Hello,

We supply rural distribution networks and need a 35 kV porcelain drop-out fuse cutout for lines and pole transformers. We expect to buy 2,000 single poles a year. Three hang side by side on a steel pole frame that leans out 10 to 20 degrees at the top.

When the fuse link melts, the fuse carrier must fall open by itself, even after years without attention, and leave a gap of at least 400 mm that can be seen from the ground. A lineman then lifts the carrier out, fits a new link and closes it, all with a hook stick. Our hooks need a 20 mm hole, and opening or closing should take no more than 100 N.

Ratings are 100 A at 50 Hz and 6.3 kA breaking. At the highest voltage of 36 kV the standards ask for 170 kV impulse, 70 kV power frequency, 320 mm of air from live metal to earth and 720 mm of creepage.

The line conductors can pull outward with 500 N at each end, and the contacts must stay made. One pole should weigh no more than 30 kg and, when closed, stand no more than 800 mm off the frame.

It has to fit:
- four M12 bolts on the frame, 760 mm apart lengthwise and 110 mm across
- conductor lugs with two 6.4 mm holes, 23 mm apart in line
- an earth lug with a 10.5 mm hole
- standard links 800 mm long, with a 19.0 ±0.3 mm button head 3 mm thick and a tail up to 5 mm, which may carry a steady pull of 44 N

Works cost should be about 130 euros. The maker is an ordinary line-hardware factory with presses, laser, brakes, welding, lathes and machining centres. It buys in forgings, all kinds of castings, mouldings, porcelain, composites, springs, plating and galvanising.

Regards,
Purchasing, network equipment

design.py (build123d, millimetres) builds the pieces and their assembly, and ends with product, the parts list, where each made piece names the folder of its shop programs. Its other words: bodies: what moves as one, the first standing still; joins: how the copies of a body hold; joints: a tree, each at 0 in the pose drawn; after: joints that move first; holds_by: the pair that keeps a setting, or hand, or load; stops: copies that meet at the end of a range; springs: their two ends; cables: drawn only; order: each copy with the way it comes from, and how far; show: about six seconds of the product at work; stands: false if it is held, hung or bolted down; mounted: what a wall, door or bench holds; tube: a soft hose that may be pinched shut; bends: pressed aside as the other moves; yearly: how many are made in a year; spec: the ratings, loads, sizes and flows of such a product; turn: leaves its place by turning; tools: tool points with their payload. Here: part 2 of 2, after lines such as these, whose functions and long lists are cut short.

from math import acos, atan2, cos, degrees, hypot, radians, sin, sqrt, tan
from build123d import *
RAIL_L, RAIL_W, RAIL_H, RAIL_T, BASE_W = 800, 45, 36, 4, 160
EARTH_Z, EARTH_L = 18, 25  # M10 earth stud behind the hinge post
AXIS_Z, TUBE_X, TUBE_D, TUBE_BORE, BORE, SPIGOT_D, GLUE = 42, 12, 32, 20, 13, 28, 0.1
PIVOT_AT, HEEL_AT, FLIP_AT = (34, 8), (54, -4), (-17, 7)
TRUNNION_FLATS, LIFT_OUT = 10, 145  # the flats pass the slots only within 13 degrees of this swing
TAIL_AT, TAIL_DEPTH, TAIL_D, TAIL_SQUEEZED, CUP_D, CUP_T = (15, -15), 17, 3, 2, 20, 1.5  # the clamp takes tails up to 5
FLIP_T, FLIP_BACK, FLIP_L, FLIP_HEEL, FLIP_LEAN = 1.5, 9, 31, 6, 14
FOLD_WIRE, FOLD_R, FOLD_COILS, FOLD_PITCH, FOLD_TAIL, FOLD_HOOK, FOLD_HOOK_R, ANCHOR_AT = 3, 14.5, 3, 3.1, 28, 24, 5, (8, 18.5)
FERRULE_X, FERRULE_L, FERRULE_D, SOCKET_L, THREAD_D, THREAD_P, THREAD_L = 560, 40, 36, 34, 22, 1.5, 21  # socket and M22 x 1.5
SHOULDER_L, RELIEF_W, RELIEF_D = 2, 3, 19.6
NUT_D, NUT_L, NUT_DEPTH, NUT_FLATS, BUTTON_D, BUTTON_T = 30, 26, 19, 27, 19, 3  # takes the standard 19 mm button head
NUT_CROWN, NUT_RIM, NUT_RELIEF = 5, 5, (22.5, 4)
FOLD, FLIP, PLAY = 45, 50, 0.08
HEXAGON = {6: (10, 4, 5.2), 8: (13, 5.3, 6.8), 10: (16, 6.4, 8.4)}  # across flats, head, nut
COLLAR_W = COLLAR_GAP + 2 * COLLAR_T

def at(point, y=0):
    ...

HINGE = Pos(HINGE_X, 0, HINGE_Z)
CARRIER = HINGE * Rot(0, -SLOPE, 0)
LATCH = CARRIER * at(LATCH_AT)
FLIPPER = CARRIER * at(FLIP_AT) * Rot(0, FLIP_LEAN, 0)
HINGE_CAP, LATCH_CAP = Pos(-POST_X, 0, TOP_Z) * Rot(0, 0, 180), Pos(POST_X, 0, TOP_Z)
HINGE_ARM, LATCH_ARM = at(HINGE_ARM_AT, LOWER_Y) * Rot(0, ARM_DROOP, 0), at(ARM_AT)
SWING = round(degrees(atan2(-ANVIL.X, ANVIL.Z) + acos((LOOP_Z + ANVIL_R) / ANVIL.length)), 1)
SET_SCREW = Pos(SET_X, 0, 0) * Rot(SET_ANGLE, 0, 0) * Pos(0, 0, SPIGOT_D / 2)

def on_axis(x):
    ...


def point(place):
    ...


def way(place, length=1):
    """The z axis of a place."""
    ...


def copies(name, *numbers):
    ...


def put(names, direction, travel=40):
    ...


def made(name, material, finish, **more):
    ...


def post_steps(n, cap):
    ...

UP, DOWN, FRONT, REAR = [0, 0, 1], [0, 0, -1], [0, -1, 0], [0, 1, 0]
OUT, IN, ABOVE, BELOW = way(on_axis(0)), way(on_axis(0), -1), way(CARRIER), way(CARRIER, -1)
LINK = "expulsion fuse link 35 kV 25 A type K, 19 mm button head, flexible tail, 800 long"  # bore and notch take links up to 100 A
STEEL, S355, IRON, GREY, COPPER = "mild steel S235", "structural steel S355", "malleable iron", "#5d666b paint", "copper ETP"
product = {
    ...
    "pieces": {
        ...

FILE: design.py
        **made("Ferrule", "brass CC754S", "brass", threads=[
            {"male": True, "d": THREAD_D, "pitch": THREAD_P, "from": [FERRULE_L + THREAD_L, 0, 0], "to": [FERRULE_L + SHOULDER_L + RELIEF_W, 0, 0]}]),
        **made("Fuse cap", COPPER, "copper", threads=[
            {"male": False, "d": THREAD_D, "pitch": THREAD_P, "from": [0, 0, 0], "to": [0, 0, NUT_DEPTH - NUT_RELIEF[1]]}]),
        **made("Collar", STEEL, "zinc steel"),
        **made("Toggle", "brass CC754S", "brass"),
        **made("Pivot bush", "stainless steel 303", "stainless steel"),
        **made("Spring drum", "stainless steel 303", "stainless steel"),
        **made("Toggle spring", "stainless spring steel 301", "stainless steel"),
        **made("Buffer", "rubber PU", "black rubber"),  # 90 Shore A
        **made("Flipper", "brass C260", "brass"),
        **made("Flipper pin", "stainless steel 303", "stainless steel"),
        **made("Flipper spring", "stainless spring steel 301", "stainless steel", flexible=True),
        "Fuse link": {"bought": LINK, "material": "copper", "finish": "tin", "grams": 60},
        "Link tail": {"bought": LINK, "material": "copper", "finish": "tin", "grams": 2},  # the end of the same link
        "E-clip": {"bought": "DIN6799 4", "finish": "stainless steel"},
        "Set screw": {"bought": "ISO4026 M4x8", "finish": "stainless steel"},
        "Tail washer": {"bought": "cupped terminal washer 6.4 x 20 x 1.5", "material": "brass", "finish": "tin", "grams": 5},
        "Tail screw": {"bought": "ISO4017 M6x16"},
        "Collar bolt": {"bought": "ISO4017 M6x30"},  # class 8.8
        "Lock nut": {"bought": "ISO7040 M6"},
        "Foot bolt": {"bought": "ISO4017 M10x30"},
        "Earth stud": {"bought": f"ISO4017 M10x{EARTH_L}"},
        "Washer M10": {"bought": "ISO7089 M10"},
        "Terminal bolt": {"bought": "ISO4017 M6x30"},
        "Terminal stud": {"bought": "ISO4017 M6x30"},
        "Jaw bolt": {"bought": "ISO4017 M6x20"},
        "Hinge bolt": {"bought": "ISO4017 M6x16"},
        "Lug bolt": {"bought": "ISO4017 M8x25"},
        "Rivet": {"bought": "RIVET 4x4"},
        **{f"Nut M{d}": {"bought": f"ISO4032 M{d}"} for d in HEXAGON},
        "Spring washer M10": {"bought": "DIN137 M10", "finish": "stainless steel"},
        **{f"Conical washer M{d}": {"bought": f"conical spring washer DIN6796 M{d}", "material": "stainless steel", "finish": "stainless steel"} for d in (6, 8)},
    },
    "bodies": {
        "frame": ["Rail-1"],
        "toggle": ["Toggle-1", "Buffer-1", "Flipper pin-1", "E-clip-1", "Flipper spring-1",
                   "Link tail-1", "Tail washer-1", "Conical washer M6-7", "Tail screw-1"],
        "flipper": ["Flipper-1"],
        "tube": ["Fuse tube-1", "Liner-1", "Ferrule-1", "Set screw-1", "Fuse link-1", "Fuse cap-1", "Collar-1", "Pivot bush-1",
                 "Spring drum-1", "Toggle spring-1", "Collar bolt-1", "Lock nut-1"],
    },
    "joins": [  # in the posts, glue is grout that keys into the sockets and the porcelain's grooved ends
        *[[f"{a}-{n}", f"{b}-{n}", "glue"] for n in (1, 2) for a, b in (("Foot", "Foot cement"), ("Foot cement", "Insulator"), ("Insulator", "Cap cement"))],
        ["Cap cement-1", "Hinge cap-1", "glue"], ["Cap cement-2", "Latch cap-1", "glue"], ["Closing stop-1", "Back plate-1", "weld"],
        ["Liner-1", "Fuse tube-1", "glue"], ["Ferrule-1", "Fuse tube-1", "glue"], ["Buffer-1", "Toggle-1", "glue"],
        ["Collar-1", "Fuse tube-1", "clamp"], ["Collar-1", "Fuse tube-1", "glue"],  # drawn tight on wet epoxy: friction alone would slip in the recoil
    ],
    "joints": [
        {"name": "swing", "type": "hinge", "on": "frame", "moves": "toggle", "at": point(HINGE), "axis": FRONT, "range": [0, SWING],
         "holds_by": ["Contact jaw-1", "Ferrule-1"]},  # the two sprung jaws latch the knob with 22 N each; out of them the tube falls
        {"name": "flip", "type": "hinge", "on": "toggle", "moves": "flipper", "at": point(FLIPPER), "axis": FRONT, "range": [0, FLIP]},
        # The link's tail holds the flipper, and the flipper the fold. Swing and fold then start together, as the jaws guide the knob
        {"name": "fold", "type": "hinge", "on": "toggle", "moves": "tube", "at": point(CARRIER * at(PIVOT_AT)), "axis": REAR, "range": [0, FOLD],
         "after": {"flip": FLIP, "swing": FOLD + 10}, "holds_by": ["Flipper-1", "Collar-1"]},
    ],
    "stops": [
        {"joint": "swing", "at": 0, "between": ["Ferrule-1", "Closing stop-1"]},
        {"joint": "swing", "at": SWING, "between": ["Collar-1", "Hinge cap-1"]},
        {"joint": "flip", "at": 0, "between": ["Flipper-1", "Toggle-1"]},
        {"joint": "flip", "at": FLIP, "between": ["Flipper-1", "Toggle-1"]},
        {"joint": "fold", "at": 0, "between": ["Fuse tube-1", "Buffer-1"]},  # it gives as the tube lands
        {"joint": "fold", "at": FOLD, "between": ["Fuse tube-1", "Buffer-1"]},
    ],
    "bends": [*[[strip, "Ferrule-1"] for strip in copies("Contact jaw", 1, 2) + copies("Jaw spring", 1, 2)], ["Hinge contact-1", "Toggle-1"]],
    "springs": [
        {"copy": "Flipper spring-1", "from": ["toggle", point(CARRIER * Pos(-3, 19, 10))], "to": ["flipper", point(FLIPPER * Pos(0, 0, 21))]},
        {"copy": "Toggle spring-1", "from": ["tube", point(CARRIER * at(ANCHOR_AT, -COLLAR_W / 2))], "to": ["toggle", point(CARRIER * Pos(3, 10, 10.5))]},
    ],
    "cables": [{"d": TAIL_D, "finish": "tin", "through": [  # the link's own bare tail, which must run free over the flipper; it parts in a fault
        ["tube", point(on_axis(TUBE_X)), IN],
        ["flipper", point(FLIPPER * Pos(1 - FLIP_BACK, 0, FLIP_L - 1.4)), way(FLIPPER * Rot(0, -110, 0))],
        *[["flipper", point(FLIPPER * Pos(-FLIP_BACK - 2, 0, z)), way(FLIPPER, -1)] for z in (FLIP_L - 6, 2 - FLIP_HEEL)],
        ["toggle", point(CARRIER * Pos(FLIP_AT[0] - 3, 0, -9)), way(CARRIER * Rot(0, 125, 0))],
        ["toggle", point(CARRIER * at(TAIL_AT) * Pos(-CUP_D / 2, 0, -TAIL_D / 2)), OUT]]}],
    "order": [
        {"put": ["Rail-1", "Earth rail-1"]},
        put("Earth stud-1", FRONT), *[put(f"{name}-9", REAR) for name in ("Washer M10", "Spring washer M10", "Nut M10")],
        post_steps(1, "Hinge cap-1"), put("@post 1", UP), post_steps(2, "Latch cap-1"), put("@post 2", UP),
        {"put": copies("Foot bolt", 1, 2, 5, 6), "path": [[0, 0, 32], [0, 60, 0]]},
        {"put": copies("Foot bolt", 3, 4, 7, 8), "path": [[0, 0, 32], [0, -60, 0]]},
        *[{"put": copies(name, *numbers), "path": [[0, 0, -17], [0, inward, 0]]}
          for numbers, inward in (((1, 2, 5, 6), -35), ((3, 4, 7, 8), 35)) for name in ("Washer M10", "Spring washer M10", "Nut M10")],
        put("Hinge bracket-1", UP), put("Backing leaf-1", UP, 100), put("Hinge contact-1", UP, 100), put("Lower terminal-1", [-1, 0, 0], 70),
        put(copies("Conical washer M6", 8, 9, 10, 11), UP, 110), put(copies("Hinge bolt", 1, 2, 3, 4), UP, 110),
        *[put(copies(name, 1, 2), way(HINGE_CAP * HINGE_ARM)) for name in ("Conical washer M6", "Terminal bolt")],
        {"put": copies("Nut M6", 1, 2), "path": [way(HINGE_CAP * HINGE_ARM, -18), [0, -60, 0]]},
        {"group": "horn", "steps": [{"put": ["Back plate-1"]}, put("Closing stop-1", IN), put("Horn-1", OUT), put(copies("Rivet", 1, 2), OUT)]},
        {"group": "latch", "steps": [
            {"put": ["Latch support-1"]}, *[put(strip, IN) for strip in copies("Jaw spring", 1, 2) + copies("Contact jaw", 1, 2)],
            put("Upper terminal-1", OUT), put("@horn", OUT),
            {"put": copies("Jaw bolt", 1, 2), "path": [way(LATCH, 21), way(on_axis(0), -30)]},
            put(copies("Conical washer M6", 5, 6), BELOW, 15), put(copies("Nut M6", 5, 6), BELOW, 15)]},
        put("@latch", ABOVE), put("Conical washer M8-1", OUT), put("Lug bolt-1", OUT), put("Nut M8-1", IN, 20),
        put(copies("Terminal stud", 1, 2), DOWN), put(copies("Conical washer M6", 3, 4), UP, 20), put(copies("Nut M6", 3, 4), UP, 20),
        {"group": "toggle", "steps": [
            {"put": ["Toggle-1"]}, put("Buffer-1", FRONT), put("Pivot bush-1", FRONT), put("Flipper-1", IN), put("Flipper spring-1", way(FLIPPER)),
            put("Flipper pin-1", REAR), put("E-clip-1", way(FLIPPER * Rot(0, -90, 0)), 15)]},
        {"group": "carrier", "steps": [
            {"put": ["Fuse tube-1"]}, put("Liner-1", IN, 600), put("Ferrule-1", OUT), put("Set screw-1", way(CARRIER * SET_SCREW), 15),
            put("Collar-1", IN, 50), {"put": ["@toggle"], "path": [way(on_axis(0), -4), way(CARRIER, -60)]}, put("Collar bolt-1", FRONT),
            put("Toggle spring-1", REAR), put("Spring drum-1", REAR), put("Lock nut-1", REAR), put("Fuse link-1", OUT, 620), put("Fuse cap-1", OUT),
            *[put(name, BELOW) for name in ("Link tail-1", "Tail washer-1", "Conical washer M6-7", "Tail screw-1")]]},
        {"put": ["@carrier"], "turn": {"at": point(HINGE), "axis": FRONT, "angle": LIFT_OUT}, "path": [way(on_axis(0), 27), [0, 0, 80]]},
    ],
    "show": [
        {"move": {"flip": FLIP}, "seconds": 0.5},
        {"move": {"swing": FOLD - 2.2, "fold": FOLD}, "seconds": 1.2},
        {"move": {"swing": SWING - 3, "fold": 12}, "seconds": 1.5},
        {"move": {"swing": LIFT_OUT, "fold": 0}, "seconds": 0.6},
        {"move": {"flip": 0}, "seconds": 0.5},
        {"move": {"swing": 0}, "seconds": 1.8},
    ],
    "stands": False,
    "mounted": ["Rail-1", "Earth rail-1"],
    "spec": {"volts": 35000, "amps": 100, "hz": 50, "ka": 6.3, "bil_kv": 170, "watts_lost": 25, "size": [RAIL_L, BASE_W - RAIL_T + EARTH_L, None], "grams": 23000,
             "swap": {"pull": UP, "grip": "Toggle-1", "release": "swing", "live": True, "tools": True},  # by hook stick, along the slots and then out
             "mates": [*[[bolt, "stud M6"] for bolt in copies("Terminal stud", 1, 2) + copies("Terminal bolt", 1, 2)],  # lugs lie between copper and washer
                       ["Earth stud-1", "stud M10"]],
             "loads": [{"on": "Latch cap-1", "newtons": 500, "way": [1, 0, 0]}, {"on": "Hinge cap-1", "newtons": 500, "way": [-1, 0, 0]}]},
}
